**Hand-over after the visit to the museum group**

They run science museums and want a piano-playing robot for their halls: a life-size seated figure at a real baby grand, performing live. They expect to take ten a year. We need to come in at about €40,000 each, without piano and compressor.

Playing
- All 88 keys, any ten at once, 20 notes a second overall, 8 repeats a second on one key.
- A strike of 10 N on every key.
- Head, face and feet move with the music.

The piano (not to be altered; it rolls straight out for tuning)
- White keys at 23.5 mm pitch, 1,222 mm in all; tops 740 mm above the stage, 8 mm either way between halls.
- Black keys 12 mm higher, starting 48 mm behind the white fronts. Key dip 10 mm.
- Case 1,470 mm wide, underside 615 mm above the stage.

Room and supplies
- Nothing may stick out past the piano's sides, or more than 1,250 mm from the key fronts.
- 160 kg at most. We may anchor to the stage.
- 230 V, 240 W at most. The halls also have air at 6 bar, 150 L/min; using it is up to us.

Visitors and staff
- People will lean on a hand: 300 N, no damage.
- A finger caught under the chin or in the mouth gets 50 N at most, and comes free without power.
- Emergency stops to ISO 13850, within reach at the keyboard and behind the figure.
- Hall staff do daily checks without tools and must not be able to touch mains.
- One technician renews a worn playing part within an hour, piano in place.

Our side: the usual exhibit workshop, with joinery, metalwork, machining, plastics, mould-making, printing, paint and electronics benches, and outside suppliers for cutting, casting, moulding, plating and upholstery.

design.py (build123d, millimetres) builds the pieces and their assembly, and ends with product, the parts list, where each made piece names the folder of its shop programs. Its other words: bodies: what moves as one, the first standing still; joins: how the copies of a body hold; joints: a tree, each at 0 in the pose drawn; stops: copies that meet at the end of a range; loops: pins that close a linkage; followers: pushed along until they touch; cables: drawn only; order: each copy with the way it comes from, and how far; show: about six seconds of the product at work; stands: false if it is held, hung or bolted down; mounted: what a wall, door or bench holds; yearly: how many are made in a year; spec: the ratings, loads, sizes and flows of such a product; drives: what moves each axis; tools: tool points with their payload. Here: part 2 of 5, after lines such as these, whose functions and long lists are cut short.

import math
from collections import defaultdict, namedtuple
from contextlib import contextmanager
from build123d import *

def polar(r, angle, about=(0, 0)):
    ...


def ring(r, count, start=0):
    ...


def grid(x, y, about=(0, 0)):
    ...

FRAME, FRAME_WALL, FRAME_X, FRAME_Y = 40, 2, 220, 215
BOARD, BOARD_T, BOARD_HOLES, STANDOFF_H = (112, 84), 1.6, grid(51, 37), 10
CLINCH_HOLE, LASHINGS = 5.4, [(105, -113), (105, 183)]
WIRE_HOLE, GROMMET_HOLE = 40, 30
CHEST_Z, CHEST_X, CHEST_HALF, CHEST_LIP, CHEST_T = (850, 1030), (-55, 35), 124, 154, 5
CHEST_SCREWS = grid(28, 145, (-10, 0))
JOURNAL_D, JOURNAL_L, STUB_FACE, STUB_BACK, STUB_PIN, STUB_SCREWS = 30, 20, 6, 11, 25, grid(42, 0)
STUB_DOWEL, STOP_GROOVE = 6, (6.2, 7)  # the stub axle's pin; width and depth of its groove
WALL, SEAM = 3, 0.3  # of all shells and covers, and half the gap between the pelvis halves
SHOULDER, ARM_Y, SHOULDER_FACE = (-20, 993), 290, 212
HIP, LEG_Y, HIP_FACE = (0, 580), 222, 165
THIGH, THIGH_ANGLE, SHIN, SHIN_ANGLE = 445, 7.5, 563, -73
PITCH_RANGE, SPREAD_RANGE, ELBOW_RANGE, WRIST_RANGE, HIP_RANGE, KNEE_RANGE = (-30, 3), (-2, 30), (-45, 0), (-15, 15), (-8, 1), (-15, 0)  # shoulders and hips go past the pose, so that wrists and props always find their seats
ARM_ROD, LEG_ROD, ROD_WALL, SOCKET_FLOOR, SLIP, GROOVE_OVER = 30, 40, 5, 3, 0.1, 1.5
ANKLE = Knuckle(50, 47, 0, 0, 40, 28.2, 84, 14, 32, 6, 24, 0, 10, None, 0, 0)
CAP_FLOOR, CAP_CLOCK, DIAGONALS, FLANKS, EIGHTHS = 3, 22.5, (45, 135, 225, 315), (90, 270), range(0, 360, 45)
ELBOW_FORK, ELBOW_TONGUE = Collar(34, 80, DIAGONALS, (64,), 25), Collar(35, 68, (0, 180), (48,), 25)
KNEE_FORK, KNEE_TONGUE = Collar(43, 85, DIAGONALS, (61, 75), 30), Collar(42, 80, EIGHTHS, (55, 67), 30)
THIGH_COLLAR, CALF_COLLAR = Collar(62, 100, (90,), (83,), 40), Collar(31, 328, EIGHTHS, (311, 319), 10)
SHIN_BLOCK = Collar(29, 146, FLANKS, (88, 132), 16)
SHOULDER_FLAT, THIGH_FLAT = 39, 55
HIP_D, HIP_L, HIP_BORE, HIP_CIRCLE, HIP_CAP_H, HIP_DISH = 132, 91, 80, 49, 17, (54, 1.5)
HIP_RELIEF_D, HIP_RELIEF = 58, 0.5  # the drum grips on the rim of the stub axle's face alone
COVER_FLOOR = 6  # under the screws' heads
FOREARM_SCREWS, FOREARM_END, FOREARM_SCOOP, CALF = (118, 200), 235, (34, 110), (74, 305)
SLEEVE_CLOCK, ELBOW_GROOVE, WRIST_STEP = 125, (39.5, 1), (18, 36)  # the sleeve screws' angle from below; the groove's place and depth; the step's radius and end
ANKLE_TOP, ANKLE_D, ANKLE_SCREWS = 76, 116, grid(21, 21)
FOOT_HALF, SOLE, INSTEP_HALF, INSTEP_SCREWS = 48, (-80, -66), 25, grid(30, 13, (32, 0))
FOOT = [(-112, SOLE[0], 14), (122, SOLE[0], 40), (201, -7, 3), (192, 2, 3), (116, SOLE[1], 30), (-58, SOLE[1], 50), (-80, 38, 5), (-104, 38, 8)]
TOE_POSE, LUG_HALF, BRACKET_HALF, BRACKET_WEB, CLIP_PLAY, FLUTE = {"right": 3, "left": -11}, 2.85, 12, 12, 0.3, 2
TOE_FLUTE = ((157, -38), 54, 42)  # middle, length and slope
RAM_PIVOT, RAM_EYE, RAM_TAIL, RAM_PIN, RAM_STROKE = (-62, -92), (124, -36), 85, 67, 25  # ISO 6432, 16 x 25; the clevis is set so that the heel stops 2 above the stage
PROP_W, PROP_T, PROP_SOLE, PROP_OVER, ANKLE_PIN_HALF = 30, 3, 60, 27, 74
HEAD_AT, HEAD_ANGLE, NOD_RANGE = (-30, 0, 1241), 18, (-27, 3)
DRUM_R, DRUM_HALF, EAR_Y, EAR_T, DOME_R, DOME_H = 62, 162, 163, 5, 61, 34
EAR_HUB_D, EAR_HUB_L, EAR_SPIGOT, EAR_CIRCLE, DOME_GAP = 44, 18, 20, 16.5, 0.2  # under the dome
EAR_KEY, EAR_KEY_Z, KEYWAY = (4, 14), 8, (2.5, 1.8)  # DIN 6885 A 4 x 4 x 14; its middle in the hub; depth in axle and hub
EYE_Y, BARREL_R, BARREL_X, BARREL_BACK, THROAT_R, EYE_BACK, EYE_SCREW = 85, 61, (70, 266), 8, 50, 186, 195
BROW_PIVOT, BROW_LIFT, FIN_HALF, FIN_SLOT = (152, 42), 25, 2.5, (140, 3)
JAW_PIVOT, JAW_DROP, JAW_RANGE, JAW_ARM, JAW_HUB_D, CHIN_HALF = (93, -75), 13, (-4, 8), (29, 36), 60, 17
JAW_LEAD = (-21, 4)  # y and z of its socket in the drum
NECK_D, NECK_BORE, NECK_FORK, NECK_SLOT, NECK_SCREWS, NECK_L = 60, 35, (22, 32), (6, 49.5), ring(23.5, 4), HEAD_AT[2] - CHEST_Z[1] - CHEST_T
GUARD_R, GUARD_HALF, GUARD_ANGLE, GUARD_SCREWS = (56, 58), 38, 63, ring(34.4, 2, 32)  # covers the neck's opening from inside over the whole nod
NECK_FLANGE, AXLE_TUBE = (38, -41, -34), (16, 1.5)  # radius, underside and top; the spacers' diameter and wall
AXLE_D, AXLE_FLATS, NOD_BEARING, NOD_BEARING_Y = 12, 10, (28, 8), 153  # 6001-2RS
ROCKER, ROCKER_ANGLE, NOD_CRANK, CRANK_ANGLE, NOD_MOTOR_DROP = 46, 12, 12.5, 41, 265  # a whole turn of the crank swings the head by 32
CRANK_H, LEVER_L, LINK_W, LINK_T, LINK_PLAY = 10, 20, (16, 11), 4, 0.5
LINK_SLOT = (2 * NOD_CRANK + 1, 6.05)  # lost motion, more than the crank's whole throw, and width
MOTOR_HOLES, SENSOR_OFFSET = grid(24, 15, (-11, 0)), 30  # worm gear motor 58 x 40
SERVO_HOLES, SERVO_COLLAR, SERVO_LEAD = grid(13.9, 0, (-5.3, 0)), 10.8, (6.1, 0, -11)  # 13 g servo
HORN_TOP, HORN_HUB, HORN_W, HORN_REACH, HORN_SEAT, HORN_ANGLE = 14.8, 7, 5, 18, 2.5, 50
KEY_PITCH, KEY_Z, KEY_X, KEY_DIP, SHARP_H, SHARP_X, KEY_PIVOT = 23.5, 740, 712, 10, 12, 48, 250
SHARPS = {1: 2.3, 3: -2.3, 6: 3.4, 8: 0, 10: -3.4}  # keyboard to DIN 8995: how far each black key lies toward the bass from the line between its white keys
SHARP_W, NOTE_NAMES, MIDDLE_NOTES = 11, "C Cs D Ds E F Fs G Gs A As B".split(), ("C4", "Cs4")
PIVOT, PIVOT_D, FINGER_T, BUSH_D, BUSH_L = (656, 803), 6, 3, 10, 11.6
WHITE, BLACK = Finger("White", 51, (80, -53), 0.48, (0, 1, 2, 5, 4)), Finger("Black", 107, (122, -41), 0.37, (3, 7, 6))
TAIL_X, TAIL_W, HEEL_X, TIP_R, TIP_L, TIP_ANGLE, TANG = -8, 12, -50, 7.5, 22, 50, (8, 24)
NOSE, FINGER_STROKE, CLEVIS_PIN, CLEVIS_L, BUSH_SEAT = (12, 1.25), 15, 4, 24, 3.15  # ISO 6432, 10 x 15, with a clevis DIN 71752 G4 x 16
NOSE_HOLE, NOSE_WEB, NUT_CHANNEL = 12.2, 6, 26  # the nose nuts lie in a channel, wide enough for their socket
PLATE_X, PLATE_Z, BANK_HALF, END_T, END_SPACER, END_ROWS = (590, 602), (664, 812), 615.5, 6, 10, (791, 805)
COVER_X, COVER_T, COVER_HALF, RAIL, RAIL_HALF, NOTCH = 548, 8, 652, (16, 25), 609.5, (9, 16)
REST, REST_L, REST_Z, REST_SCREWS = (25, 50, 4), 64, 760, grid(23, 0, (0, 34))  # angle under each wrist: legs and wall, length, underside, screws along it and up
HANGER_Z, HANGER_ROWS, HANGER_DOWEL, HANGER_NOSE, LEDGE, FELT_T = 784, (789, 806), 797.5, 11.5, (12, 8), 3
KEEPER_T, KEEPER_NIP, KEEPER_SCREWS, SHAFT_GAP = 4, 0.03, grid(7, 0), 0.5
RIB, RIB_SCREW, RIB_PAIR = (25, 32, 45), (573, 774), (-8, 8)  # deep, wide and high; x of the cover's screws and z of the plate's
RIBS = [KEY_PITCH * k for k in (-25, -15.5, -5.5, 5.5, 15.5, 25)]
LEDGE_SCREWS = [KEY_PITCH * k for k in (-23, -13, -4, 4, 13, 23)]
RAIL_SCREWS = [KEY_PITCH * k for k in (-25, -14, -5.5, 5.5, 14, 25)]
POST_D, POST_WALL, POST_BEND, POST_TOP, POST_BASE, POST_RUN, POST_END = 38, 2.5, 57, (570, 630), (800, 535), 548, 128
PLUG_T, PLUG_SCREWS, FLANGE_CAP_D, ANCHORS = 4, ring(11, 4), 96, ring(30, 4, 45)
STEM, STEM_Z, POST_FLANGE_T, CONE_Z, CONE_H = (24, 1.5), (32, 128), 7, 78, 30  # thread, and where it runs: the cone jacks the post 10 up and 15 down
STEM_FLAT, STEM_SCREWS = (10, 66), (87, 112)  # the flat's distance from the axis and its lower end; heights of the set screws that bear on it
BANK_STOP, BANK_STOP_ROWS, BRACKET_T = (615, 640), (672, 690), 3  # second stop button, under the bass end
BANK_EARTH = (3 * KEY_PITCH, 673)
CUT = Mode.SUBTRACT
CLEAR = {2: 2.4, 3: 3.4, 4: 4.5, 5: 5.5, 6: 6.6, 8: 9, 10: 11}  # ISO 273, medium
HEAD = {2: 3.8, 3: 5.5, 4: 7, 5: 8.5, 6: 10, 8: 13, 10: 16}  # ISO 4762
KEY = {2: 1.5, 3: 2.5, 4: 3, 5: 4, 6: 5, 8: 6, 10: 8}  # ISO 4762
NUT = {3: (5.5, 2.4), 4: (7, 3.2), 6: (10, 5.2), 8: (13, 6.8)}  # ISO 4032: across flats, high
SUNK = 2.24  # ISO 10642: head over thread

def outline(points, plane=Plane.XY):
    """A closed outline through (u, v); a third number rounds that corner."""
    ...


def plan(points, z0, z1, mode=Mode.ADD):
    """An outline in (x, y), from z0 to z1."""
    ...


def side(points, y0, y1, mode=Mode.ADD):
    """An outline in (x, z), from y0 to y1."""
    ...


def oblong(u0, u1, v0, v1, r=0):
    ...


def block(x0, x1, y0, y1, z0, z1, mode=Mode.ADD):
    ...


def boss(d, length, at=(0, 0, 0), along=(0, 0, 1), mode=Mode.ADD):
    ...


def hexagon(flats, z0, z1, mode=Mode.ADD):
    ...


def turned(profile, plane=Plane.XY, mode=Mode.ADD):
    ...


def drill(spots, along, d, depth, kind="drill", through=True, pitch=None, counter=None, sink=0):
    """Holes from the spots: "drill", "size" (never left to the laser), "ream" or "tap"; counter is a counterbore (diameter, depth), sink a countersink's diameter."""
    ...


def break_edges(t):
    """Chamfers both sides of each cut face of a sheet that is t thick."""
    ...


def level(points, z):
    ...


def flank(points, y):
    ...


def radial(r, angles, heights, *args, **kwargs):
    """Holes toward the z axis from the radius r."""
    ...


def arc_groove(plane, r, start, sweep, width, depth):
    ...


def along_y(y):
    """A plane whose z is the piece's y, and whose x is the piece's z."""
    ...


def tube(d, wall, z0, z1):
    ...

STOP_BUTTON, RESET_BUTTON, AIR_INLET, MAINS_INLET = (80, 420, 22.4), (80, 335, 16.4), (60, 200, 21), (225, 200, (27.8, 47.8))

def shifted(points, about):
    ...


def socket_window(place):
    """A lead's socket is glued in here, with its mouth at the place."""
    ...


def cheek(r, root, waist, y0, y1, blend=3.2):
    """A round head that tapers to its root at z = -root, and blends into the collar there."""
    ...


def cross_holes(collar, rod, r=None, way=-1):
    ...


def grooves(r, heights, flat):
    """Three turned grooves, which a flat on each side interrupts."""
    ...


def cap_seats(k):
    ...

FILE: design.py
def make_right_forearm_sleeve():
    seat, step, bore = ELBOW_TONGUE.r + 0.3, ELBOW_TONGUE.end + 0.3, ARM_ROD / 2 + 0.2
    with BuildPart() as part:
        turned([(seat, 36), (39, 36), (32, FOREARM_END - 0.3, 1200), (bore, FOREARM_END - 0.3), (bore, FOREARM_END - 4), (29.5, FOREARM_END - 4), (37, 120), (37, step + 8), (32, step + 2), (32, step), (seat, step)])
        for z, top in zip(FOREARM_SCREWS, (38, 33)):
            boss(14, top - 10, (*polar(10, SLEEVE_CLOCK), z), (*polar(1, SLEEVE_CLOCK), 0))
        boss(ARM_ROD, FOREARM_END, mode=CUT)
        flat, end = FOREARM_SCOOP
        with BuildSketch(Plane.XY.offset(step)):
            Circle(37.2)
            with Locations((2 - flat, 0)):
                Rectangle(80, 80, align=(Align.MIN, Align.CENTER), mode=CUT)
        extrude(amount=end + 14 - step)  # backs the scoop
        side([(-45, 30), (-flat, 30), (-flat, end, 20), (-45, end + 27)], -50, 50, CUT)  # scoop in the crook of the elbow
        side([(-45, 30), (45, 30), (45, 34), (0, 62, 60), (-45, 73)], -50, 50, CUT)  # the cuff slants away from the elbow
        radial(42, (SLEEVE_CLOCK,), FOREARM_SCREWS, CLEAR[4], 42, counter=(8, 42 - ARM_ROD / 2 - COVER_FLOOR))
    return part.part


def make_left_forearm_sleeve():
    with BuildPart() as part:
        mirror(make_right_forearm_sleeve(), Plane.XZ)
    return part.part


def make_calf_sleeve():
    (top, end), seat, step, bore = CALF, KNEE_TONGUE.r + 0.2, KNEE_TONGUE.end + 0.1, LEG_ROD / 2 + 0.25
    outside = [(47, top), (49, top + 2), (49, 82), (47, 86), (52, 172, 900), (57, 182), (55, 232, 400), (38, 273), (42, 281), (42, 290), (36, end, 30)]
    inside = [(bore, end), (bore, 218), (40, 218), (40, step), (seat, step), (seat, top)]
    with BuildPart() as part:
        turned(outside + inside)
    return part.part


def sleeve_collar(r, z0, z1, edge):
    bore = (LEG_ROD + SLIP) / 2
    turned([(bore + 0.5, z0), (r - 1, z0), (r, z0 + 1), (r, z1 - edge), (r - edge, z1), (bore + 0.5, z1), (bore, z1 - 0.5), (bore, z0 + 0.5)])


def make_calf_collar():
    with BuildPart() as part:
        sleeve_collar(CALF_COLLAR.r, CALF[1], CALF_COLLAR.end, 4)
        radial(CALF_COLLAR.r, CALF_COLLAR.angles, CALF_COLLAR.rows, 5, CALF_COLLAR.r - LEG_ROD / 2 + 1, "tap")
    return part.part


def make_thigh_collar():
    with BuildPart() as part:
        sleeve_collar(THIGH_COLLAR.r, HIP_D / 2 + 0.2, THIGH_COLLAR.end, 2)
        grooves(THIGH_COLLAR.r, (75, 83, 91), THIGH_FLAT)
        cross_holes(THIGH_COLLAR._replace(angles=(0,)), LEG_ROD, THIGH_FLAT, 1)
        drill(level(ring(40, 6, 30), THIGH_COLLAR.end), (0, 0, -1), 24, 22, through=False)  # lightening
    return part.part


def make_hip_drum():
    """z points outward along the hip axis, x along the thigh."""
    r, bore, room, rod_z = HIP_D / 2, JOURNAL_D / 2, HIP_BORE / 2, LEG_Y - HIP_FACE
    relief = [(bore, HIP_RELIEF + 1), (bore + 1, HIP_RELIEF), (HIP_RELIEF_D / 2 - HIP_RELIEF, HIP_RELIEF), (HIP_RELIEF_D / 2, 0)]
    with BuildPart() as part:
        turned([*relief, (r - 1, 0), (r, 1), (r, HIP_L - 2), (r - 2, HIP_L), (room + 1, HIP_L), (room, HIP_L - 1), (room, JOURNAL_L), (bore, JOURNAL_L)])
        drill([(r, 0, rod_z)], (-1, 0, 0), LEG_ROD + SLIP, r - 30, "ream")
        drill(level(ring(HIP_CIRCLE, 8)[1:], HIP_L), (0, 0, -1), 8, 16, "tap", False)
        drill([(HIP_CIRCLE, 0, HIP_L)], (0, 0, -1), 8, 70, "tap", False, counter=(8.4, HIP_L - rod_z + LEG_ROD / 2 + 1))
        drill(level(ring(53, 8, CAP_CLOCK)[1:-1], HIP_L), (0, 0, -1), 20, 76, through=False)  # lightening
        for hand in (-1, 1):
            arc_groove(Plane((0, 0, 0), (1, 0, 0), (0, 0, -1)), STUB_PIN, hand * (90 - THIGH_ANGLE + HIP_RANGE[1]), hand * (HIP_RANGE[0] - HIP_RANGE[1]), *STOP_GROOVE)
    return part.part


def make_hip_cap():
    r, spigot = HIP_D / 2 - 3, HIP_BORE / 2 - 0.04
    with BuildPart() as part:
        turned([(0, -4), (spigot - 0.5, -4), (spigot, -3.5), (spigot, 0), (r, 0), (r, 8), (r - 2, 10), (33, HIP_CAP_H - 3), (31, HIP_CAP_H), (0, HIP_CAP_H)])
        boss(*HIP_DISH, (0, 0, HIP_CAP_H), (0, 0, -1), CUT)
        drill([(0, 0, HIP_CAP_H)], (0, 0, -1), CLEAR[8], HIP_CAP_H + 4, counter=(16, 8))
        drill(level(ring(HIP_CIRCLE, 8), HIP_CAP_H), (0, 0, -1), CLEAR[8], HIP_CAP_H, counter=(14, HIP_CAP_H - CAP_FLOOR))
    return part.part


def make_shin_block():
    """Joins the shin rod to the ankle fork, and carries the ankle cylinder."""
    r, (x, z) = SHIN_BLOCK.r, RAM_PIVOT
    with BuildPart() as part:
        block(-r, r, -r, r, -SHIN_BLOCK.end, -ANKLE_TOP)
        side([(0, z - 42), (-r, z - 42), (-r, z - 34, 6.5), (x - 8, z - 6, 7), (x - 8, z + 7, 7), (0, z + 7)], -BRACKET_HALF, BRACKET_HALF)
        block(x - 9, -r - BRACKET_WEB, -6.1, 6.1, z - 40, z + 10, CUT)
        drill([(0, 0, -ANKLE_TOP)], (0, 0, -1), LEG_ROD + SLIP, SHIN_BLOCK.end - ANKLE_TOP, "ream")
        drill(level(ANKLE_SCREWS, -ANKLE_TOP), (0, 0, -1), 6, 15, "tap", False)
        drill([(x, BRACKET_HALF, z)], (0, -1, 0), 6, 2 * BRACKET_HALF, "ream")
        cross_holes(SHIN_BLOCK, LEG_ROD)
    return part.part


def make_ankle_fork():
    k, r, bore = ANKLE, ANKLE_D / 2, (LEG_ROD + SLIP) / 2
    with BuildPart() as part:
        turned([(0, 8.5 - ANKLE_TOP), (bore, 8.5 - ANKLE_TOP), (bore, 1 - ANKLE_TOP), (bore + 1, -ANKLE_TOP), (r - 12, -ANKLE_TOP), (r, 9 - ANKLE_TOP), (r, k.r + 1), (0, k.r + 1)])
        with BuildSketch(Plane.XZ):
            with Locations((0, -ANKLE_TOP / 2)):
                SlotCenterToCenter(ANKLE_TOP, 2 * k.r, rotation=90)
        extrude(amount=k.half, both=True, mode=Mode.INTERSECT)
        block(-r, r, -k.tongue, k.tongue, -k.root, r, CUT)
        cap_seats(k)
        drill(level(ANKLE_SCREWS, -ANKLE_TOP), (0, 0, 1), CLEAR[6], ANKLE_TOP - k.root)
    return part.part


FOOT_PLAN = [(-130, -FOOT_HALF), (200, -FOOT_HALF, 16), (200, FOOT_HALF, 16), (-130, FOOT_HALF)]
HEEL_R, HEEL_FRONT, HEEL_TOP = 28, -60, FOOT[-1][1]  # the heel's shoulders are round, seen from behind
HEEL_POCKET, HEEL_DEPTH, SOLE_COUNTERBORE = oblong(-97, -72, -40, 40, 10), 62, (11, 7)


def make_foot():
    with BuildPart() as part:
        side(FOOT, -FOOT_HALF - 1, FOOT_HALF + 1)
        plan(FOOT_PLAN, -90, 50, Mode.INTERSECT)
        with BuildSketch(Plane.YZ.offset(HEEL_FRONT)):
            with Locations((0, HEEL_TOP - HEEL_R)):
                Rectangle(3 * FOOT_HALF, 2 * HEEL_R, align=(Align.CENTER, Align.MIN))
                SlotOverall(2 * FOOT_HALF, 2 * HEEL_R + 1, mode=CUT)
        extrude(amount=-60, mode=CUT)
        plan(HEEL_POCKET, SOLE[0] - 1, SOLE[0] + HEEL_DEPTH, CUT)
        for y in (-FOOT_HALF, FOOT_HALF - FLUTE):
            side(oblong(20, 100, SOLE[0] + 5, SOLE[1] - 5, 1.8), y, y + FLUTE, CUT)
            with BuildSketch(Plane.XZ.offset(-y)):
                with Locations(TOE_FLUTE[0]):
                    SlotOverall(TOE_FLUTE[1], 4, rotation=TOE_FLUTE[2])
            extrude(amount=-FLUTE, mode=CUT)
        drill(level(INSTEP_SCREWS, SOLE[0]), (0, 0, 1), CLEAR[6], SOLE[1] - SOLE[0], counter=SOLE_COUNTERBORE)
    return part.part


def make_instep():
    x, z = RAM_EYE
    with BuildPart() as part:
        side([(-16, SOLE[1]), (103, SOLE[1]), (103, SOLE[1] + 8, 3), (70, -44, 40), (36, -42, 20), (16, 17, 15), (-16, 17, 15)], -INSTEP_HALF, INSTEP_HALF)
        side([(50, SOLE[1]), (103, SOLE[1]), (x + 12, z, 7), (x, z + 11, 7), (100, -44, 20), (50, -44)], -LUG_HALF, LUG_HALF)
        drill([(0, INSTEP_HALF, 0)], (0, -1, 0), 16, 2 * INSTEP_HALF, "ream")
        drill([(x, LUG_HALF, z)], (0, -1, 0), 6.1, 2 * LUG_HALF)
        drill(level(INSTEP_SCREWS, SOLE[1]), (0, 0, 1), 6, 11, "tap", False)
    return part.part


def make_ankle_pin():
    """Its head stands off the prop; a screw and washer keep it in from the inner side."""
    face, r = ANKLE.half + ANKLE.height, ANKLE.bolt / 2 - 0.02
    with BuildPart() as part:
        turned([(0, -face), (r - 0.5, -face), (r, 0.5 - face), (r, face), (9, face), (9, ANKLE_PIN_HALF - 0.5), (8.5, ANKLE_PIN_HALF), (0, ANKLE_PIN_HALF)])
        drill([(0, 0, ANKLE_PIN_HALF)], (0, 0, -1), 5, 12, "tap", False)
        drill([(0, 0, -face)], (0, 0, 1), 5, 13, "tap", False)
    return part.part


ANKLE_Z = polar(SHIN, SHIN_ANGLE, polar(THIGH, THIGH_ANGLE, HIP))[1]


def make_ankle_prop():
    t = PROP_T
    with BuildPart() as part:
        side([(-PROP_SOLE, 0), (t, 0, 2 * t), (t, ANKLE_Z + PROP_OVER), (0, ANKLE_Z + PROP_OVER), (0, t, t), (-PROP_SOLE, t)], -PROP_W / 2, PROP_W / 2)
        boss(CLEAR[5], t, (0, 0, ANKLE_Z), (1, 0, 0), CUT)
    return part.part


# ---------------------------------------------------------------- neck drive

ROCKER_PIN, CRANK_PIN = polar(ROCKER, 180 - ROCKER_ANGLE), polar(NOD_CRANK, 180 - CRANK_ANGLE, (0, -NOD_MOTOR_DROP))


def make_neck_plate():
    back, front = CHEST_X
    with BuildPart() as part:
        plan([(front, -CHEST_LIP, 8), (front, CHEST_LIP, 8), (back, CHEST_LIP, 8), (back - 15, 40, 40), (back - 15, -40, 40), (back, -CHEST_LIP, 8)], 0, CHEST_T)
        boss(NECK_BORE, CHEST_T, (HEAD_AT[0], 0, 0), mode=CUT)
        drill(level(shifted(NECK_SCREWS, HEAD_AT), CHEST_T), (0, 0, -1), CLEAR[4], CHEST_T)
        drill(level(CHEST_SCREWS, CHEST_T), (0, 0, -1), 6, CHEST_T)
    return part.part


def make_nod_motor_plate():
    top = NOD_MOTOR_DROP - NECK_L - CHEST_T
    with BuildPart() as part:
        plan([(-46, 39, 5), (top, 39), (top, -26), (-46, -26, 5)], 0, CHEST_T)
        boss(14, CHEST_T, mode=CUT)
        drill(level(MOTOR_HOLES, CHEST_T), (0, 0, -1), CLEAR[4], CHEST_T, sink=4 * SUNK)
        drill([(0, SENSOR_OFFSET, CHEST_T)], (0, 0, -1), 8, CHEST_T, "tap", pitch=1)
    return part.part


def make_crank():
    """Its tail is the flag for the home sensor."""
    with BuildPart() as part:
        plan([(-12, -11, 6), (SENSOR_OFFSET + 3, -7, 6), (SENSOR_OFFSET + 3, 7, 6), (-12, 11, 6)], 0, CRANK_H)
        drill([(0, 0, CRANK_H)], (0, 0, -1), 8, CRANK_H, "ream")
        drill([(NOD_CRANK, 0, CRANK_H)], (0, 0, -1), 5, CRANK_H, "tap")
        drill([(-12, 0, CRANK_H / 2)], (1, 0, 0), 4, 10, "tap")
    return part.part


def make_pushrod():
    """Cranked, to pass through the neck, and widest at the bend.

    The head's weight keeps the slot's lower end on the crank pin. The crank can lift the head but cannot press it down:
    if a finger lies under the chin, the pin runs up the slot, and a hand can always raise the head.
    """
    (x0, z0), (x1, z1), (x2, z2), (x3, z3) = ROCKER_PIN, (-4, -28), (-7.5, -NECK_L - 18), CRANK_PIN
    wide, slim, (free, width) = LINK_W[0] / 2, LINK_W[1] / 2, LINK_SLOT
    lean = math.degrees(math.atan2(z2 - z3, x2 - x3))
    with BuildPart() as part:
        plan([(x0 - 4, z0 - 4), (x1 - wide, z1 - 4, 15), (x2 - slim, z2), (x3 - slim, z3), (x3 + slim, z3), (x2 + slim, z2), (x1 + wide, z1 + 4, 20), (x0 + 4, z0 + 4)], 0, LINK_T)
        boss(LINK_W[0], LINK_T, (x0, z0, 0))
        for across, mode in ((LINK_W[0], Mode.ADD), (width, CUT)):
            with BuildSketch():
                with Locations(polar(free / 2, lean, CRANK_PIN)):
                    SlotCenterToCenter(free, across, rotation=lean)
            extrude(amount=LINK_T, mode=mode)
        drill([(x0, z0, LINK_T)], (0, 0, -1), 6, LINK_T, "ream")
    return part.part


def make_neck():
    r, bore, (inner, outer) = NECK_D / 2, NECK_BORE / 2, NECK_FORK
    flange, under, root = NECK_FLANGE
    with BuildPart() as part:
        turned([(bore, -NECK_L), (r - 1, -NECK_L), (r, 1 - NECK_L), (r, under), (flange, under), (flange, root), (bore, root)])
        cheek(16, -root, 16, inner, outer)
        cheek(16, -root, 16, -outer, -inner)
        block(-40, 40, -NECK_SLOT[0], NECK_SLOT[0], -NECK_SLOT[1], -30, CUT)  # room for the pushrod
        drill([(0, outer, 0)], (0, -1, 0), AXLE_D, 2 * outer, "ream")
        drill(level(grid(0, sum(NECK_FORK) / 2), 16), (0, 0, -1), 5, 12, "tap")
        drill(level(NECK_SCREWS, -NECK_L), (0, 0, 1), 4, 12, "tap", False)
        drill(level(GUARD_SCREWS, root), (0, 0, -1), 3.2, root - under)
    return part.part


def make_neck_guard():
    """Stands still 1 inside the drum, so that no finger gets between the drum's edge and the neck."""
    (inner, outer), under = GUARD_R, NECK_FLANGE[1]
    with BuildPart() as part:
        with BuildSketch(Plane.XZ):
            Circle(inner)
            with Locations((0, under)):
                Rectangle(3 * outer, 3 * outer, align=(Align.CENTER, Align.MIN), mode=CUT)
        extrude(amount=GUARD_HALF, both=True)
        turned(oblong(inner, outer, -GUARD_HALF, GUARD_HALF), along_y(0))
        side([(0, 0), polar(3 * outer, -90 - GUARD_ANGLE), polar(3 * outer, GUARD_ANGLE - 90)], -GUARD_HALF, GUARD_HALF, Mode.INTERSECT)
        boss(NECK_D + 0.5, 2 * outer, along=(0, 0, -1), mode=CUT)
        drill(level(GUARD_SCREWS, under), (0, 0, -1), 2.3, 12)
    return part.part


def make_axle_sleeve():
    """Backs the bearing's inner ring: the ear dome clamps through it onto the neck, and leaves balls and drum free."""
    with BuildPart() as part:
        tube(*AXLE_TUBE, NECK_FORK[1], NOD_BEARING_Y)
    return part.part


def make_fork_sleeve():
    """Takes the ear domes' clamp from cheek to cheek."""
    with BuildPart() as part:
        tube(*AXLE_TUBE, -NECK_FORK[0], NECK_FORK[0])
    return part.part


AXLE_END, AXLE_STUD = EAR_Y + EAR_HUB_L - 1, 13


def make_head_axle():
    r, end, tip = AXLE_D / 2, AXLE_END, AXLE_END + AXLE_STUD
    half = [(r, end - 0.5), (r - 0.5, end), (4, end), (4, tip - 1), (3, tip), (0, tip)]
    with BuildPart() as part:
        turned([(x, -z) for x, z in half[::-1]] + half)
        for way in (-1, 1):
            block(-r, r, AXLE_FLATS / 2, r + 1, way * NECK_FORK[0], way * NECK_FORK[1], CUT)  # for the set screws
        with BuildSketch(along_y(r)):
            with Locations(*grid(EAR_Y + EAR_KEY_Z, 0)):
                SlotOverall(*EAR_KEY[::-1])
        extrude(amount=-KEYWAY[0], mode=CUT)
    return part.part


# ---------------------------------------------------------------- head

EYE_AXIS = Plane((0, 0, 0), (0, 0, -1), (1, 0, 0))
CHIN_SCREWS, DRUM_SCREWS, LUG = (-9, 9), [polar(52, angle) for angle in (60, 140)], 9


def drum_socket(y, z):
    """The mouth of a servo's socket, in the drum's front."""
    return Location(Plane((DRUM_R, y, z), (0, 0, 1), (1, 0, 0)))


def head_drum(hand):
    """Half the cross drum with the throat of its eye; it turns on the head axle."""
    inner, seat = DRUM_R - WALL, NOD_BEARING[0] / 2 + 0.18  # the bearing is bedded in epoxy
    with BuildPart() as part:
        turned([(THROAT_R - 6, 0), (THROAT_R, 0), (THROAT_R, BARREL_X[0]), (THROAT_R - 3, BARREL_X[0]), (THROAT_R - 3, BARREL_X[0] + 14), (THROAT_R - 4, BARREL_X[0] + 15), (THROAT_R - 6, BARREL_X[0] + 15)], Plane((0, EYE_Y, 0), (0, 0, -1), (1, 0, 0)))
        boss(2 * DRUM_R, DRUM_HALF, along=(0, 1, 0))
        turned([(0, 0), (inner, 0), (inner, DRUM_HALF - 4), (30, DRUM_HALF - 4), (20, NOD_BEARING_Y - 4), (seat - 2, NOD_BEARING_Y - 4), (seat - 2, NOD_BEARING_Y), (seat, NOD_BEARING_Y), (seat, DRUM_HALF - 0.6), (seat + 0.6, DRUM_HALF), (0, DRUM_HALF)], along_y(0), CUT)
        block(DRUM_R - 11, DRUM_R, 0, CHIN_HALF, -4.5, 12)  # pad for the chin
        for spot in flank(DRUM_SCREWS, 0):
            boss(17, LUG, spot, (0, 1, 0))
            boss(8, 6, Vector(spot) + (0, DRUM_HALF, 0), (0, -1, 0), CUT)  # way for the driver
        drill(flank(DRUM_SCREWS, 0), (0, 1, 0), 2.3 if hand > 0 else 3.2, LUG)
        side([(0, 0), polar(150, HEAD_ANGLE + NOD_RANGE[0] - 123), polar(150, HEAD_ANGLE + NOD_RANGE[1] - 57)], 0, NECK_D / 2 + 1.5, CUT)  # the neck's opening
        block(DRUM_R - 11, DRUM_R, EYE_Y - 5, EYE_Y + 5, -8, 8)  # pad for the brow's socket
        socket_window(drum_socket(EYE_Y, 0))
        drill([(DRUM_R, CHIN_SCREWS[1], 0)], (-1, 0, 0), 2.3, 11)
        if hand > 0:
            angle, face = 180 - ROCKER_ANGLE + HEAD_ANGLE, LINK_T / 2 + LINK_PLAY
            side([(*polar(ROCKER - 8, angle - 16), 5), polar(inner + 2, angle - 16), polar(inner + 2, angle), polar(inner + 2, angle + 8), (*polar(ROCKER - 8, angle + 18), 5)], face, face + LEVER_L)  # the pushrod's lever
            side(shifted(ring(8.35 / math.sqrt(3), 6), polar(ROCKER, angle)), face, face + LEVER_L, CUT)
        else:
            block(DRUM_R - 11, DRUM_R, CHIN_HALF, 5 - JAW_LEAD[0], -4.5, 12)  # pad for the jaw's socket
            socket_window(drum_socket(-JAW_LEAD[0], JAW_LEAD[1]))
            mirror(about=Plane.XZ, mode=Mode.REPLACE)
    return part.part


def make_left_head_drum():
    return head_drum(1)


def make_right_head_drum():
    return head_drum(-1)


def make_ear_blade():
    with BuildPart() as part:
        plan([polar(DRUM_R, 163), (-145, -252, 14), (-111, -263, 14), (-55, -72, 50), polar(DRUM_R - 1, 283)], 0, EAR_T)
        boss(2 * DRUM_R, EAR_T)
        with BuildSketch():
            with Locations(*[polar(21 * k, 253, (-89, -189)) for k in range(3)]):
                SlotOverall(38, 14, rotation=-17)  # three notches in the front edge
        extrude(amount=EAR_T, mode=CUT)
        boss(EAR_SPIGOT + 0.3, EAR_T, mode=CUT)
        for z, way in ((0, 1), (EAR_T, -1)):  # countersunk from both faces, so that it serves either ear
            drill(level(ring(EAR_CIRCLE, 6), z), (0, 0, way), CLEAR[3], EAR_T, sink=3 * SUNK)
    return part.part


EAR_SCREWS, EAR_SET_SCREW = ring(EAR_CIRCLE, 6, 30), 10.5


def make_ear_hub():
    """Keyed to the head axle, with a set screw on the key; the ear blade is screwed to it"""
    r, spigot, bore = EAR_HUB_D / 2, EAR_SPIGOT / 2, AXLE_D / 2
    with BuildPart() as part:
        turned([(0, 0), (spigot - 0.5, 0), (spigot, 0.5), (spigot, EAR_T), (r, EAR_T), (r, EAR_HUB_L - 1), (r - 1, EAR_HUB_L), (0, EAR_HUB_L)])
        drill([(0, 0, 0)], (0, 0, 1), AXLE_D + 0.02, EAR_HUB_L, "ream", sink=AXLE_D + 1)
        block(0, bore + KEYWAY[1], -EAR_KEY[0] / 2, EAR_KEY[0] / 2, 0, EAR_HUB_L, CUT)
        drill(level(EAR_SCREWS, EAR_HUB_L), (0, 0, -1), 3, EAR_HUB_L - EAR_T, "tap")
        radial(r, (0,), [EAR_SET_SCREW], 4, r - bore - 1, "tap")
    return part.part


DOME_POCKET, DOME_THREAD = (12, 44, 16), (EAR_HUB_L - EAR_T - DOME_GAP, 27)  # radii and depth; from and to

def make_ear_dome():
    """It screws on the head axle, covers the ear hub and bears on its face."""
    with BuildPart() as part:
        turned([(0, 0), (DOME_R, 0), (DOME_R, 5), (0, DOME_H, (DOME_R**2 + (DOME_H - 5) ** 2) / (2 * (DOME_H - 5)))])
        with BuildSketch():
            Circle(DOME_POCKET[1])
            Circle(DOME_POCKET[0], mode=CUT)
        extrude(amount=DOME_POCKET[2], mode=CUT)
        drill([(0, 0, 0)], (0, 0, 1), 8, DOME_THREAD[1], "tap", False, counter=(2 * DOME_POCKET[0] + 1, DOME_THREAD[0]))
    return part.part


def eye_screw_holes(r, d, depth):
    for y, z in (polar(1, -45), polar(1, -135)):
        drill([(EYE_SCREW, r * y, r * z)], (0, -y, -z), d, depth)


def make_eye_collar():
    """The barrel's rounded back; it sits on the drum's throat."""
    r, spigot, seat = BARREL_R, BARREL_R - WALL - 0.1, THROAT_R - 2.8
    with BuildPart() as part:
        turned([(seat, 0), (r - 7, 0), (r, BARREL_BACK, 9), (spigot, BARREL_BACK), (spigot, 15), (spigot - 1, 16), (seat, 16)])
    return part.part


def make_eye_barrel():
    (back, front), r = BARREL_X, BARREL_R
    with BuildPart() as part:
        turned(oblong(r - WALL, r, back + BARREL_BACK, front), EYE_AXIS)
        block(FIN_SLOT[0], front, -FIN_SLOT[1], FIN_SLOT[1], 0, r + 1, CUT)  # way for the brow's fin
        eye_screw_holes(r, 3.2, WALL + 1)
    return part.part


def servo_pocket(place, depth):
    """Room for a servo's case under its ears, and pilots for its screws."""
    plane = Plane(place)
    extrude(outline(oblong(-17, 6.4, -6.4, 6.4), plane), depth, dir=-plane.z_dir, mode=CUT)
    drill([plane.from_local_coords(p) for p in level(SERVO_HOLES, 0)], -plane.z_dir, 1.55, 6)


def horn_pocket(plane, depth):
    """Keys a piece to a servo's horn, which lies along the plane's x."""
    extrude(outline(oblong(0, HORN_REACH + 0.5, -HORN_W / 2 - 0.15, HORN_W / 2 + 0.15), plane), depth, dir=-plane.z_dir, mode=CUT)
    boss(HORN_HUB + 0.4, depth, plane.origin, -plane.z_dir, CUT)


BROW_SERVO = Location(Plane((BROW_PIVOT[0], HORN_SEAT - FIN_HALF - HORN_TOP, BROW_PIVOT[1]), (-1, 0, 0), (0, 1, 0)))
JAW_SERVO = Location(Plane((JAW_PIVOT[0], -CHIN_HALF, JAW_PIVOT[1]), (0, 0, 1), (0, -1, 0)))
BROW_HORN = Plane((BROW_PIVOT[0], HORN_SEAT - FIN_HALF, BROW_PIVOT[1]), flank([polar(1, HORN_ANGLE)], 0)[0], (0, 1, 0))
JAW_HORN = Plane((0, -CHIN_HALF - HORN_TOP, 0), (1, 0, 0), (0, -1, 0))
LENS_R, LENS_X, JAW_PIN = 54, 263, 5


def make_eye_cup():
    """Slides into the barrel with lens, servo and brow. The servo's seat is open at the top, so that its lead never has to pass the web."""
    r, front, y = BARREL_R - WALL - 0.3, BARREL_X[1], BROW_SERVO.position.Y
    with BuildPart() as part:
        turned([(0, EYE_BACK), (r - 1, EYE_BACK), (r, EYE_BACK + 1), (r, front), (BARREL_R - 1, front), (BARREL_R - 1, front + 1.5), (BARREL_R - 2.5, front + 3), (LENS_R + 0.2, front + 3), (LENS_R + 0.2, LENS_X), (LENS_R - 3, LENS_X), (LENS_R - 3, LENS_X - 2), (r - 2, LENS_X - 7), (r - 2, EYE_SCREW + 10), (r - 6, EYE_SCREW + 5), (r - 6, EYE_BACK + 2), (0, EYE_BACK + 2)], EYE_AXIS)
        block(EYE_BACK + 1, front, -FIN_HALF - 0.2, FIN_HALF + 0.2, r - 1, BARREL_R - 0.1)  # keys it, and closes the barrel's slot
        block(BROW_PIVOT[0] - 13, EYE_BACK, y - 6, y, BROW_PIVOT[1] - 22, BROW_PIVOT[1] + 6)
        servo_pocket(BROW_SERVO, 6)
        eye_screw_holes(r, 2.3, 7)
    return part.part


def make_eye_lens():
    with BuildPart() as part:
        turned([(0, 0), (LENS_R, 0), (LENS_R, 5), (0, 10, (LENS_R**2 + 25) / 10)])
    return part.part


def make_brow():
    """Drawn shut, on the barrel."""
    (x, z), r = BROW_PIVOT, BARREL_R + 0.7
    with BuildPart() as patch:
        turned(oblong(0, r, x, x + 114), EYE_AXIS)
        side([(x + 6, z - 2, 15), (x + 108, z - 2, 15), (x + 108, 80), (x + 6, 80)], -70, 70, Mode.INTERSECT)
    with BuildPart() as part:
        thicken(patch.faces().filter_by(GeomType.CYLINDER).sort_by(SortBy.AREA)[-1], WALL)
        side([(x - 10, z - 6, 5), (x + 8, z - 6, 5), (x + 26, BARREL_R + 2), (x + 7, BARREL_R + 2)], -FIN_HALF, FIN_HALF)
        horn_pocket(BROW_HORN, HORN_SEAT)
        drill([(x, -FIN_HALF, z)], (0, 1, 0), CLEAR[2], 2 * FIN_HALF)
    return part.part


def make_chin():
    x, z = JAW_PIVOT
    with BuildPart() as part:
        side([(DRUM_R, 10), (DRUM_R + 6, 10), (DRUM_R + 6, -8, 3), (x + 11, -30, 12), (x + 11, z - 23, 6), (x - 10, z - 23, 6), (x - 10, -40, 12), (DRUM_R, -22)], -CHIN_HALF, CHIN_HALF)
        servo_pocket(JAW_SERVO, 17)
        block(x - 4.5, x + 4.5, 8 - CHIN_HALF, 22 - CHIN_HALF, z - 10, z + 28, CUT)  # way for lead and plug, under the upper screw
        block(x - 4.5, x + 4.5, -CHIN_HALF, CHIN_HALF - 4, z + 13, z + 28, CUT)  # room for the spare lead, and the way out at the side
        boss(14, 10, (x, CHIN_HALF, z), (0, 1, 0))
        drill([(x, CHIN_HALF + 10, z)], (0, -1, 0), JAW_PIN + 0.3, 10.5)
        drill([(DRUM_R + 6, y, 0) for y in CHIN_SCREWS], (-1, 0, 0), 3.2, 6)
    return part.part


HUB_SCREW, HUB_T, HUB_STEM, HUB_END = (0, -14), 5, 12, CHIN_HALF + HORN_TOP - JAW_ARM[1]


def make_jaw():
    """A tray on two arms, drawn about its hinge; the right arm slides over the servo's horn."""
    inner, outer = JAW_ARM
    with BuildPart() as part:
        plan([(36, -outer), (172, -62, 30), (172, 62, 30), (36, outer)], -16, 13)
        fillet(part.faces().sort_by(Axis.Z)[0].edges().filter_by(lambda e: e.center().X > 37), 3)
        plan([(35, 2.5 - outer), (170, -60, 28), (170, 60, 28), (35, outer - 2.5)], -14, 14, CUT)
        for y in (inner, -outer):
            side([(-20, -20, 18), (20, -20, 10), (30, -10), (40, -10), (40, 13), (-20, 13, 12)], y, y + outer - inner)
        horn_pocket(JAW_HORN, 4)
        block(-21, 0, JAW_HORN.origin.Y, 0, -HORN_HUB / 2 - 0.2, HORN_HUB / 2 + 0.2, CUT)
        boss(HUB_STEM + 0.3, 2 * outer, (0, -outer, 0), (0, 1, 0), CUT)
        drill(flank([HUB_SCREW], outer), (0, -1, 0), 2.3, 2 * outer)
    return part.part


def hub_disc(*middle):
    r = JAW_HUB_D / 2
    turned([*middle, (HUB_STEM / 2 - 0.5, HUB_END), (HUB_STEM / 2, HUB_END + 0.5), (HUB_STEM / 2, 0), (r, 0), (r, HUB_T - 2), (r - 6, HUB_T), (0, HUB_T)])
    drill([(*HUB_SCREW, HUB_T)], (0, 0, -1), 3.2, HUB_T, counter=(6, 2.5))


def make_jaw_hub():
    """The servo's centre screw draws it onto the horn."""
    with BuildPart() as part:
        hub_disc((0, HUB_END))
        drill([(0, 0, HUB_END)], (0, 0, 1), CLEAR[2], HUB_T - HUB_END)
    return part.part


def make_jaw_pivot():
    """Its pin turns in the chin."""
    tip, r = CHIN_HALF + 1 - JAW_ARM[1], JAW_PIN / 2
    with BuildPart() as part:
        hub_disc((0, tip), (r - 0.5, tip), (r, tip + 0.5), (r, HUB_END))
    return part.part


# ---------------------------------------------------------------- finger bank

Note = namedtuple("Note", "name step y finger")
NOTES, whites = [], 0
for number in range(21, 109):  # MIDI, A0 to C8
    sharp = number % 12 in SHARPS
    NOTES.append(Note(f"{NOTE_NAMES[number % 12]}{number // 12 - 1}", number % 12, (25.5 - whites + sharp / 2) * KEY_PITCH + SHARPS.get(number % 12, 0), BLACK if sharp else WHITE))
    whites += not sharp
HANGERS = [n.y - KEY_PITCH / 2 for n in NOTES if n.step in (4, 11)]  # between E and F, and between B and C
SHAFT_ENDS = [BANK_HALF + END_T, *HANGERS[1::2], -BANK_HALF - END_T]  # a shaft for each octave from F to E
POST_SCREWS = [p for hand in (-1, 1) for p in shifted(PLUG_SCREWS, (POST_TOP[0], hand * POST_TOP[1]))]
PLATE_MID, RAIL_MID, LEDGE_Z = sum(PLATE_X) / 2, COVER_X + RAIL[0] / 2, HANGER_Z - FELT_T - LEDGE[1] / 2


def finger(f, knuckle):
    """A bell crank: the cylinder pulls on the slot in its tail, its heel rests on the felt, and the tip sits on its tang."""

    def tang(back, across):
        return polar(across, 90 - TIP_ANGLE, polar(-back, -TIP_ANGLE, f.tip))

    heel, rear, front, end, w = HANGER_Z - PIVOT[1], TAIL_X - TAIL_W / 2, TAIL_X + TAIL_W / 2, -f.tail - 7, TANG[0] / 2
    slot = CLEVIS_PIN / 2 + 0.2
    tail = [(rear, heel, 3), (rear, end, 2), (TAIL_X - slot, end), (TAIL_X - slot, 4 - f.tail, 2), (TAIL_X + slot, 4 - f.tail, 2), (TAIL_X + slot, end), (front, end, 2), (front, -16, 8)]
    barbed = [(TIP_L, w + 2), (TIP_L, w), (TIP_L - 11, w - 0.25), (TIP_L - 11, w + 0.35), (TIP_L - TANG[1], w - 0.3)]
    blade = [(24, -10, 15), (knuckle[0] - 14, knuckle[1] - 16, 10), *[tang(back, -across) for back, across in barbed], *[tang(*p) for p in barbed[::-1]], (*knuckle, 15)]
    with BuildPart() as part:
        plan([(HEEL_X, heel, 2), *tail, *blade, (-6, 17, 14), (HEEL_X, heel + 9, 3)], 0, FINGER_T)
        drill([(0, 0, FINGER_T)], (0, 0, -1), BUSH_D, FINGER_T, "ream")
    return part.part


def make_white_finger():
    return finger(WHITE, (60, -6))


def make_black_finger():
    return finger(BLACK, (100, -3))


def finger_bush(offset):
    """Bearing and spacer in one, with a barb behind the finger, which sits that far from its middle; 0.06 of play is left after pressing."""
    r, bore, end = BUSH_D / 2 + 0.02, PIVOT_D + SLIP, BUSH_L / 2
    flange = -offset - FINGER_T / 2
    barb = flange + BUSH_SEAT
    with BuildPart() as part:
        turned([(0, -end), (6.5, -end), (6.5, flange), (r, flange), (r, barb), (r + 0.14, barb), (r + 0.14, barb + 0.5), (r - 0.4, end), (0, end)])
        drill([(0, 0, end)], (0, 0, -1), bore, BUSH_L, sink=bore + 0.8)
    return part.part


def make_finger_bush():
    return finger_bush(0)


def make_c_sharp_bush():
    return finger_bush(SHARPS[1])


def make_f_sharp_bush():
    return finger_bush(SHARPS[6])


def tip_body():
    with BuildPart() as part:
        turned([(0, -TIP_L), (TIP_R + 0.25, -TIP_L), (TIP_R, 0), (0, TIP_R, TIP_R)])
    return part.part


def make_finger_tip():
    with BuildPart() as part:
        add(tip_body())
        for z, less in ((-TIP_L, 0), (TANG[1] - TIP_L, 0.3)):
            with BuildSketch(Plane.XY.offset(z)):
                Rectangle(TANG[0] - 0.1 - 2 * less, FINGER_T - less)
        loft(mode=CUT)
    return part.part


def make_cylinder_plate():
    back, front = PLATE_X
    with BuildPart() as part:
        block(back, front, -BANK_HALF, BANK_HALF, *PLATE_Z)
        break_edges(front - back)
        for f in (WHITE, BLACK):
            row, z = [n.y for n in NOTES if n.finger is f], PIVOT[1] - f.tail
            with BuildSketch(Plane.YZ.offset(front)):
                with Locations(((row[0] + row[-1]) / 2, z)):
                    SlotCenterToCenter(row[0] - row[-1], NUT_CHANNEL)
            extrude(amount=back + NOSE_WEB - front, mode=CUT)
            drill([(back + NOSE_WEB, y, z) for y in row], (-1, 0, 0), NOSE_HOLE, NOSE_WEB, sink=NOSE_HOLE + 0.6)
        drill([(front, *BANK_EARTH)], (-1, 0, 0), 4, front - back, "tap")
        drill([(front, y, LEDGE_Z) for y in LEDGE_SCREWS], (-1, 0, 0), CLEAR[4], front - back)
        drill([(front, y, HANGER_DOWEL) for y in HANGERS], (-1, 0, 0), 4, front - back, "ream")
        drill([(front, y + v, RIB_SCREW[1]) for y in RIBS for v in RIB_PAIR], (-1, 0, 0), CLEAR[6], front - back, sink=6 * SUNK)
        drill([(back, y, z) for y in HANGERS for z in HANGER_ROWS], (1, 0, 0), CLEAR[4], front - back, sink=4 * SUNK)
        for hand in (-1, 1):
            drill([(PLATE_MID, hand * BANK_HALF, z) for z in END_ROWS + BANK_STOP_ROWS * (hand > 0)], (0, -hand, 0), 4, 10, "tap", False)
    return part.part


def make_bank_rib():
    """Ties the cylinder plate to the cover, which takes the fingers' tilting moment to the posts."""
    (deep, wide, high), (x, z), front, top = RIB, RIB_SCREW, PLATE_X[0], PLATE_Z[1]
    with BuildPart() as part:
        block(-deep, 0, -wide / 2, wide / 2, -high, 0)
        drill([(x - front, y, 0) for y in RIB_PAIR], (0, 0, -1), 6, 14, "tap", False)
        drill([(0, y, z - top) for y in RIB_PAIR], (-1, 0, 0), 6, 15, "tap", False)
    return part.part


def wrist_slots(z0, z1):
    for y in (-ARM_Y, ARM_Y):
        block(COVER_X - 1, COVER_X + NOTCH[0], y - NOTCH[1], y + NOTCH[1], z0, z1, CUT)


def make_bank_cover():
    with BuildPart() as part:
        plan(oblong(COVER_X, PLATE_X[1], -COVER_HALF, COVER_HALF, 8), 0, COVER_T)
        wrist_slots(0, COVER_T)
        break_edges(COVER_T)
        drill([(RAIL_MID, y, COVER_T) for y in RAIL_SCREWS], (0, 0, -1), CLEAR[4], COVER_T, sink=4 * SUNK)
        drill([(RIB_SCREW[0], y + v, COVER_T) for y in RIBS for v in RIB_PAIR], (0, 0, -1), CLEAR[6], COVER_T, sink=6 * SUNK)
        drill(level(POST_SCREWS, COVER_T), (0, 0, -1), CLEAR[5], COVER_T)
    return part.part


def make_wrist_rail():
    with BuildPart() as part:
        block(COVER_X, COVER_X + RAIL[0], -RAIL_HALF, RAIL_HALF, -RAIL[1], 0)
        wrist_slots(-RAIL[1], 0)
        drill([(RAIL_MID, y, 0) for y in RAIL_SCREWS], (0, 0, -1), 4, 10, "tap", False)
        drill([(COVER_X + RAIL[0], y + v, REST_Z + z - PLATE_Z[1]) for y in (-ARM_Y, ARM_Y) for v, z in REST_SCREWS], (-1, 0, 0), 5, 10, "tap", False)
    return part.part


def make_wrist_rest():
    """The floor of a wrist slot: whoever leans on the arm loads the bank's posts, and no cylinder"""
    lip, high, t = REST
    with BuildPart() as part:
        plan([(0, 0), (lip, 0), (lip, t), (t, t), (t, high), (0, high)], -REST_L / 2, REST_L / 2)
        drill([(0, z, v) for v, z in REST_SCREWS], (1, 0, 0), CLEAR[5], t)
    return part.part


def make_stop_ledge():
    with BuildPart() as part:
        block(0, LEDGE[0], -BANK_HALF, BANK_HALF, -LEDGE[1] / 2, LEDGE[1] / 2)
        drill([(0, y, 0) for y in LEDGE_SCREWS], (1, 0, 0), 4, LEDGE[0], "tap")
    return part.part


def make_stop_felt():
    with BuildPart() as part:
        block(0, LEDGE[0], 1 - BANK_HALF, BANK_HALF - 1, 0, FELT_T)
    return part.part


KEEPER_Z = PIVOT_D / 2 - KEEPER_NIP


def make_shaft_hanger():
    """Open at the top: a shaft drops in with its fingers on it."""
    back, low, high, r = PLATE_X[1] - PIVOT[0], HANGER_Z + 0.5 - PIVOT[1], PLATE_Z[1] - PIVOT[1], (PIVOT_D + SLIP) / 2
    with BuildPart() as part:
        plan([(back, low), (HANGER_NOSE, low, 6), (HANGER_NOSE, KEEPER_Z), (-16, KEEPER_Z, 8), (-28, high), (back, high)], -BUSH_L / 2, BUSH_L / 2)
        half = [(r + 0.5, KEEPER_Z), (r, KEEPER_Z - 0.5), (r, -PIVOT_D / 2, 2.6)]
        plan(half + [(-p[0], *p[1:]) for p in half[::-1]], -BUSH_L / 2, BUSH_L / 2, CUT)
        drill([(back, z - PIVOT[1], 0) for z in HANGER_ROWS], (1, 0, 0), 4, 12, "tap", False)
        drill([(back, HANGER_DOWEL - PIVOT[1], 0)], (1, 0, 0), 4 + SLIP, 8, through=False, sink=4.8)
        drill([(x, KEEPER_Z, 0) for x, _ in KEEPER_SCREWS], (0, -1, 0), 3, 8, "tap", False)
    return part.part


def make_shaft_keeper():
    """Nips the shafts in their hanger"""
    with BuildPart() as part:
        block(-HANGER_NOSE, HANGER_NOSE, -5, 5, 0, KEEPER_T)
        drill(level(KEEPER_SCREWS, KEEPER_T), (0, 0, -1), CLEAR[3], KEEPER_T, sink=3 * SUNK)
    return part.part


def make_end_plate():
    back, step, low, top = PLATE_X[0] - PIVOT[0], PLATE_X[1] + 0.5 - PIVOT[0], LEDGE_Z - LEDGE[1] / 2 - PIVOT[1], PLATE_Z[1] - PIVOT[1]
    with BuildPart() as part:
        plan([(back, low), (-4, low, 4), (HANGER_NOSE, -8, 4), (HANGER_NOSE, top + COVER_T, 4), (step, top + COVER_T), (step, top), (back, top)], 0, END_T)
        drill([(0, 0, END_T)], (0, 0, -1), PIVOT_D + SLIP, END_T)
        drill([(PLATE_MID - PIVOT[0], z - PIVOT[1], END_T) for z in END_ROWS], (0, 0, -1), CLEAR[4], END_T)
    return part.part


def chamfered_shaft(length):
    r = PIVOT_D / 2
    turned([(0, 0), (r - 0.5, 0), (r, 0.5), (r, length - 0.5), (r - 0.5, length), (0, length)])


def make_pivot_shaft():
    """Carries the twelve fingers of one octave."""
    with BuildPart() as part:
        chamfered_shaft(7 * KEY_PITCH - SHAFT_GAP)
    return part.part


def make_end_shaft():
    """Carries the last eight fingers; its tapped end lies in the end plate."""
    with BuildPart() as part:
        chamfered_shaft(SHAFT_ENDS[0] - SHAFT_ENDS[1])
        drill([(0, 0, 0)], (0, 0, 1), 3, 9, "tap", False)
    return part.part


def make_stop_bracket():
    x, z = BANK_STOP
    back, front, top = PLATE_X[0], 2 * x - PLATE_X[0], BANK_STOP_ROWS[1] + 8
    with BuildPart() as part:
        plan([(back, z - 22, 6), (front, z - 22, 6), (front, z + 20, 6), (PLATE_X[1] + 2, top, 4), (back, top, 2)], 0, BRACKET_T)
        boss(STOP_BUTTON[2], BRACKET_T, (x, z, 0), mode=CUT)
        drill([(PLATE_MID, row, BRACKET_T) for row in BANK_STOP_ROWS], (0, 0, -1), CLEAR[4], BRACKET_T)
    return part.part


POST_REACH, POST_HEIGHT = math.dist(POST_TOP, POST_BASE), PLATE_Z[1] - PLUG_T


def make_post():
    with BuildPart() as part:
        with BuildLine(Plane.XZ):
            FilletPolyline((POST_REACH, POST_END), (POST_REACH, POST_RUN), (0, POST_RUN), (0, POST_HEIGHT), radius=POST_BEND)
        with BuildSketch(Plane((POST_REACH, 0, POST_END))):
            Circle(POST_D / 2)
            Circle(POST_D / 2 - POST_WALL, mode=CUT)
        sweep()
    return part.part


PLUG_R = POST_D / 2 - POST_WALL - 0.2


def make_post_plug():
    with BuildPart() as part:
        turned([(0, -14), (PLUG_R - 1, -14), (PLUG_R, -13), (PLUG_R, 0), (POST_D / 2, 0), (POST_D / 2, PLUG_T), (0, PLUG_T)])
        drill(level(PLUG_SCREWS, PLUG_T), (0, 0, -1), 5, PLUG_T + 14, "tap")
    return part.part


def make_post_ferrule():
    """Slides on the stem and stands on the cone; two set screws on the stem's flat take up the play and hold it down."""
    r, low, bore = POST_D / 2, CONE_Z - POST_END, (STEM[0] + SLIP) / 2
    with BuildPart() as part:
        turned([(bore + 1, low), (r - 0.5, low), (r, low + 0.5), (r, 0), (PLUG_R, 0), (PLUG_R, 11), (PLUG_R - 1, 12), (bore, 12), (bore, low + 1)])
        radial(r, (0,), [z - POST_END for z in STEM_SCREWS], 8, r - bore + 1, "tap")
    return part.part


def make_lock_cone():
    """The jack nut under the post: a pin spanner sets the bank's height with it, over the keys."""
    with BuildPart() as part:
        turned([(0, -CONE_H), (15, -CONE_H), (18, -10), (18, 0), (0, 0)])
        drill([(0, 0, -CONE_H)], (0, 0, 1), STEM[0], CONE_H, "tap", pitch=STEM[1])
        radial(18, (90,), [-5], 4, 3, through=False)
    return part.part


def make_post_foot():
    """Anchored to the stage by four countersunk M8; the cone runs on its stem."""
    r, t, top = STEM[0] / 2, POST_FLANGE_T, STEM_Z[1]
    with BuildPart() as part:
        turned([(0, 0), (43, 0), (43, t - 1), (42, t), (r + 5, t), (r, t + 5, -5), (r, top - 1.5), (r - 1.5, top), (0, top)])
        block(STEM_FLAT[0], r + 1, -r, r, STEM_FLAT[1], top, CUT)
        drill(level(ANCHORS, t), (0, 0, -1), CLEAR[8], t, sink=8 * SUNK)
    return part.part


def make_flange_cap():
    r, bore, t = FLANGE_CAP_D / 2, STEM[0] / 2 + 0.2, POST_FLANGE_T
    with BuildPart() as part:
        turned([(43.2, 0.5), (r, 0.5), (r, 7), (r - 3, 10), (32, 13), (17, 26), (15, 29), (bore, 29), (bore, 22), (17, 22), (30, 10), (30, t), (43.2, t)])
    return part.part


# ---------------------------------------------------------------- boards


def bare_board():
    with BuildPart() as part:
        plan(oblong(-BOARD[0] / 2, BOARD[0] / 2, -BOARD[1] / 2, BOARD[1] / 2), 0, BOARD_T)
        drill(level(BOARD_HOLES, BOARD_T), (0, 0, -1), 3.2, BOARD_T)
    return part.part


def make_valve_board():
    return bare_board()


def make_control_board():
    return bare_board()


# ---------------------------------------------------------------- standard parts


def shank(d, length):
    return [(0, -length), (0.4 * d, -length), (d / 2, 0.1 * d - length)]


def make_cap_screw(d, length):
    with BuildPart() as part:
        turned([*shank(d, length), (d / 2, 0), (HEAD[d] / 2, 0), (HEAD[d] / 2, d), (0, d)])
        hexagon(KEY[d], d / 2, d, CUT)
    return part.part


def make_sunk_screw(d, length):
    with BuildPart() as part:
        turned([*shank(d, length), (d / 2, (1 - SUNK) * d / 2), (SUNK * d / 2, 0), (0, 0)])
        hexagon(0.65 * d, -0.35 * d, 0, CUT)
    return part.part


def make_button_screw(d, length):
    with BuildPart() as part:
        turned([*shank(d, length), (d / 2, 0), (0.95 * d, 0), (0.95 * d, 0.1 * d), (0.4 * d, 0.55 * d, d), (0, 0.55 * d)])
        hexagon(0.6 * d, 0.1 * d, d, CUT)
    return part.part


def make_set_screw(d, length):
    with BuildPart() as part:
        turned([*shank(d, length), (d / 2, 0), (0, 0)])
        hexagon(d / 2, -d / 2, 0, CUT)
    return part.part


def make_tapping_screw(d, length):
    with BuildPart() as part:
        turned([(0, -length), (0.1 * d, -length), (d / 2, 0.8 * d - length), (d / 2, 0), (0.95 * d, 0), (0.95 * d, 0.48 * d), (0.62 * d, 0.83 * d), (0, 0.83 * d)])
    return part.part


def make_nut(d):
    return make_hexagon_nut(NUT[d][0], d, NUT[d][1])


def make_ring(bore, d, height):
    with BuildPart() as part:
        tube(d, (d - bore) / 2, 0, height)
    return part.part


def make_hexagon_nut(flats, d, height):
    with BuildPart() as part:
        hexagon(flats, 0, height)
        boss(d, height, mode=CUT)
    return part.part


def make_flange_nut():
    with BuildPart() as part:
        hexagon(NUT[4][0], 0, 4.6)
        boss(10, 1)
        boss(4, 4.6, mode=CUT)
    return part.part


def make_clinch_nut():
    with BuildPart() as part:
        turned([(2, -0.9), (CLINCH_HOLE / 2, -0.9), (CLINCH_HOLE / 2, 0), (3.95, 0), (3.95, 2), (2, 2)])
    return part.part


def make_clevis_pin(grip):
    groove = -grip - CLIP_PLAY
    with BuildPart() as part:
        turned([*shank(5.94, grip + 3), (2.97, groove - 0.75), (2, groove - 0.75), (2, groove), (2.97, groove), (2.97, 0), (4.5, 0), (4.5, 1.5), (0, 1.5)])
    return part.part


def make_e_clip():
    with BuildPart() as part:
        tube(9, 2.5, 0, 0.7)
        plan([(0, -1.6), (5, -2.3), (5, 2.3), (0, 1.6)], 0, 0.7, CUT)
    return part.part


def make_grommet(panel):
    """Its small lip goes through the panel."""
    hole, lip = GROMMET_HOLE / 2, 1
    with BuildPart() as part:
        turned([(hole - 3, -2.2), (hole + lip, -2.2), (hole + lip, 0), (hole, 0), (hole, panel), (hole + 3.5, panel), (hole + 3.5, panel + 2.2), (hole - 3, panel + 2.2)])
    return part.part


def make_tube_plug():
    with BuildPart() as part:
        for half, r, z0, z1 in ((FRAME / 2, 2 * FRAME_WALL, 0, 5), (FRAME / 2 - FRAME_WALL, FRAME_WALL, -13, 0)):
            plan(oblong(-half, half, -half, half, r), z0, z1)
        plan(oblong(1.6 - half, half - 1.6, 1.6 - half, half - 1.6), -13, 0, CUT)
    return part.part


def make_earth_tab():
    with BuildPart() as part:
        side([(-0.4, 0), (10, 0), (10, 0.8), (0.4, 0.8), (0.4, 10), (-0.4, 10)], -3.15, 3.15)
    return part.part


WELD_STUD_M = 4  # thread, major diameter
WELD_STUD_PITCH = 0.7  # thread pitch
WELD_STUD_L = 10  # length from the sheet, flange included
WELD_STUD_FLANGE = 5.5  # flange diameter
WELD_STUD_H = 1  # flange thickness, 0.7 to 1.4


def make_weld_stud_stud():
    up = (Align.CENTER, Align.CENTER, Align.MIN)
    with BuildPart() as stud:
        Cylinder(WELD_STUD_FLANGE / 2, WELD_STUD_H, align=up)
        chamfer(stud.edges().group_by(Axis.Z)[-1], 0.25 * WELD_STUD_H)
        Cylinder(WELD_STUD_M / 2 - 0.33 * WELD_STUD_PITCH, 2, align=up)  # plain neck, where the rolled thread runs out
        with Locations((0, 0, 2)):
            Cylinder(WELD_STUD_M / 2, WELD_STUD_L - 2, align=up)  # the thread, at its major diameter
        chamfer(stud.edges().group_by(Axis.Z)[-1], 0.6 * WELD_STUD_PITCH)
    return stud.part


def make_dowel(d, length):
    with BuildPart() as part:
        boss(d, length)
        chamfer(part.edges().filter_by(GeomType.CIRCLE), 0.1 * d)
    return part.part


def make_ear_key():
    width, length = EAR_KEY
    with BuildPart() as part:
        with BuildSketch():
            SlotOverall(length, width)
        extrude(amount=width)
        chamfer(part.faces().filter_by(Axis.Z).edges(), 0.2)
    return part.part


def make_link_screw():
    shoulder = LINK_T + 2 * LINK_PLAY
    with BuildPart() as part:
        turned([*shank(5, shoulder + 7), (2.5, -shoulder), (2.97, -shoulder), (2.97, 0), (5, 0), (5, 4), (0, 4)])
        hexagon(3, 1.5, 4, CUT)
    return part.part


def make_ankle_bush():
    with BuildPart() as part:
        turned([(5.02, -13), (8, -13), (8, 0), (11, 0), (11, 3), (5.02, 3)])
    return part.part
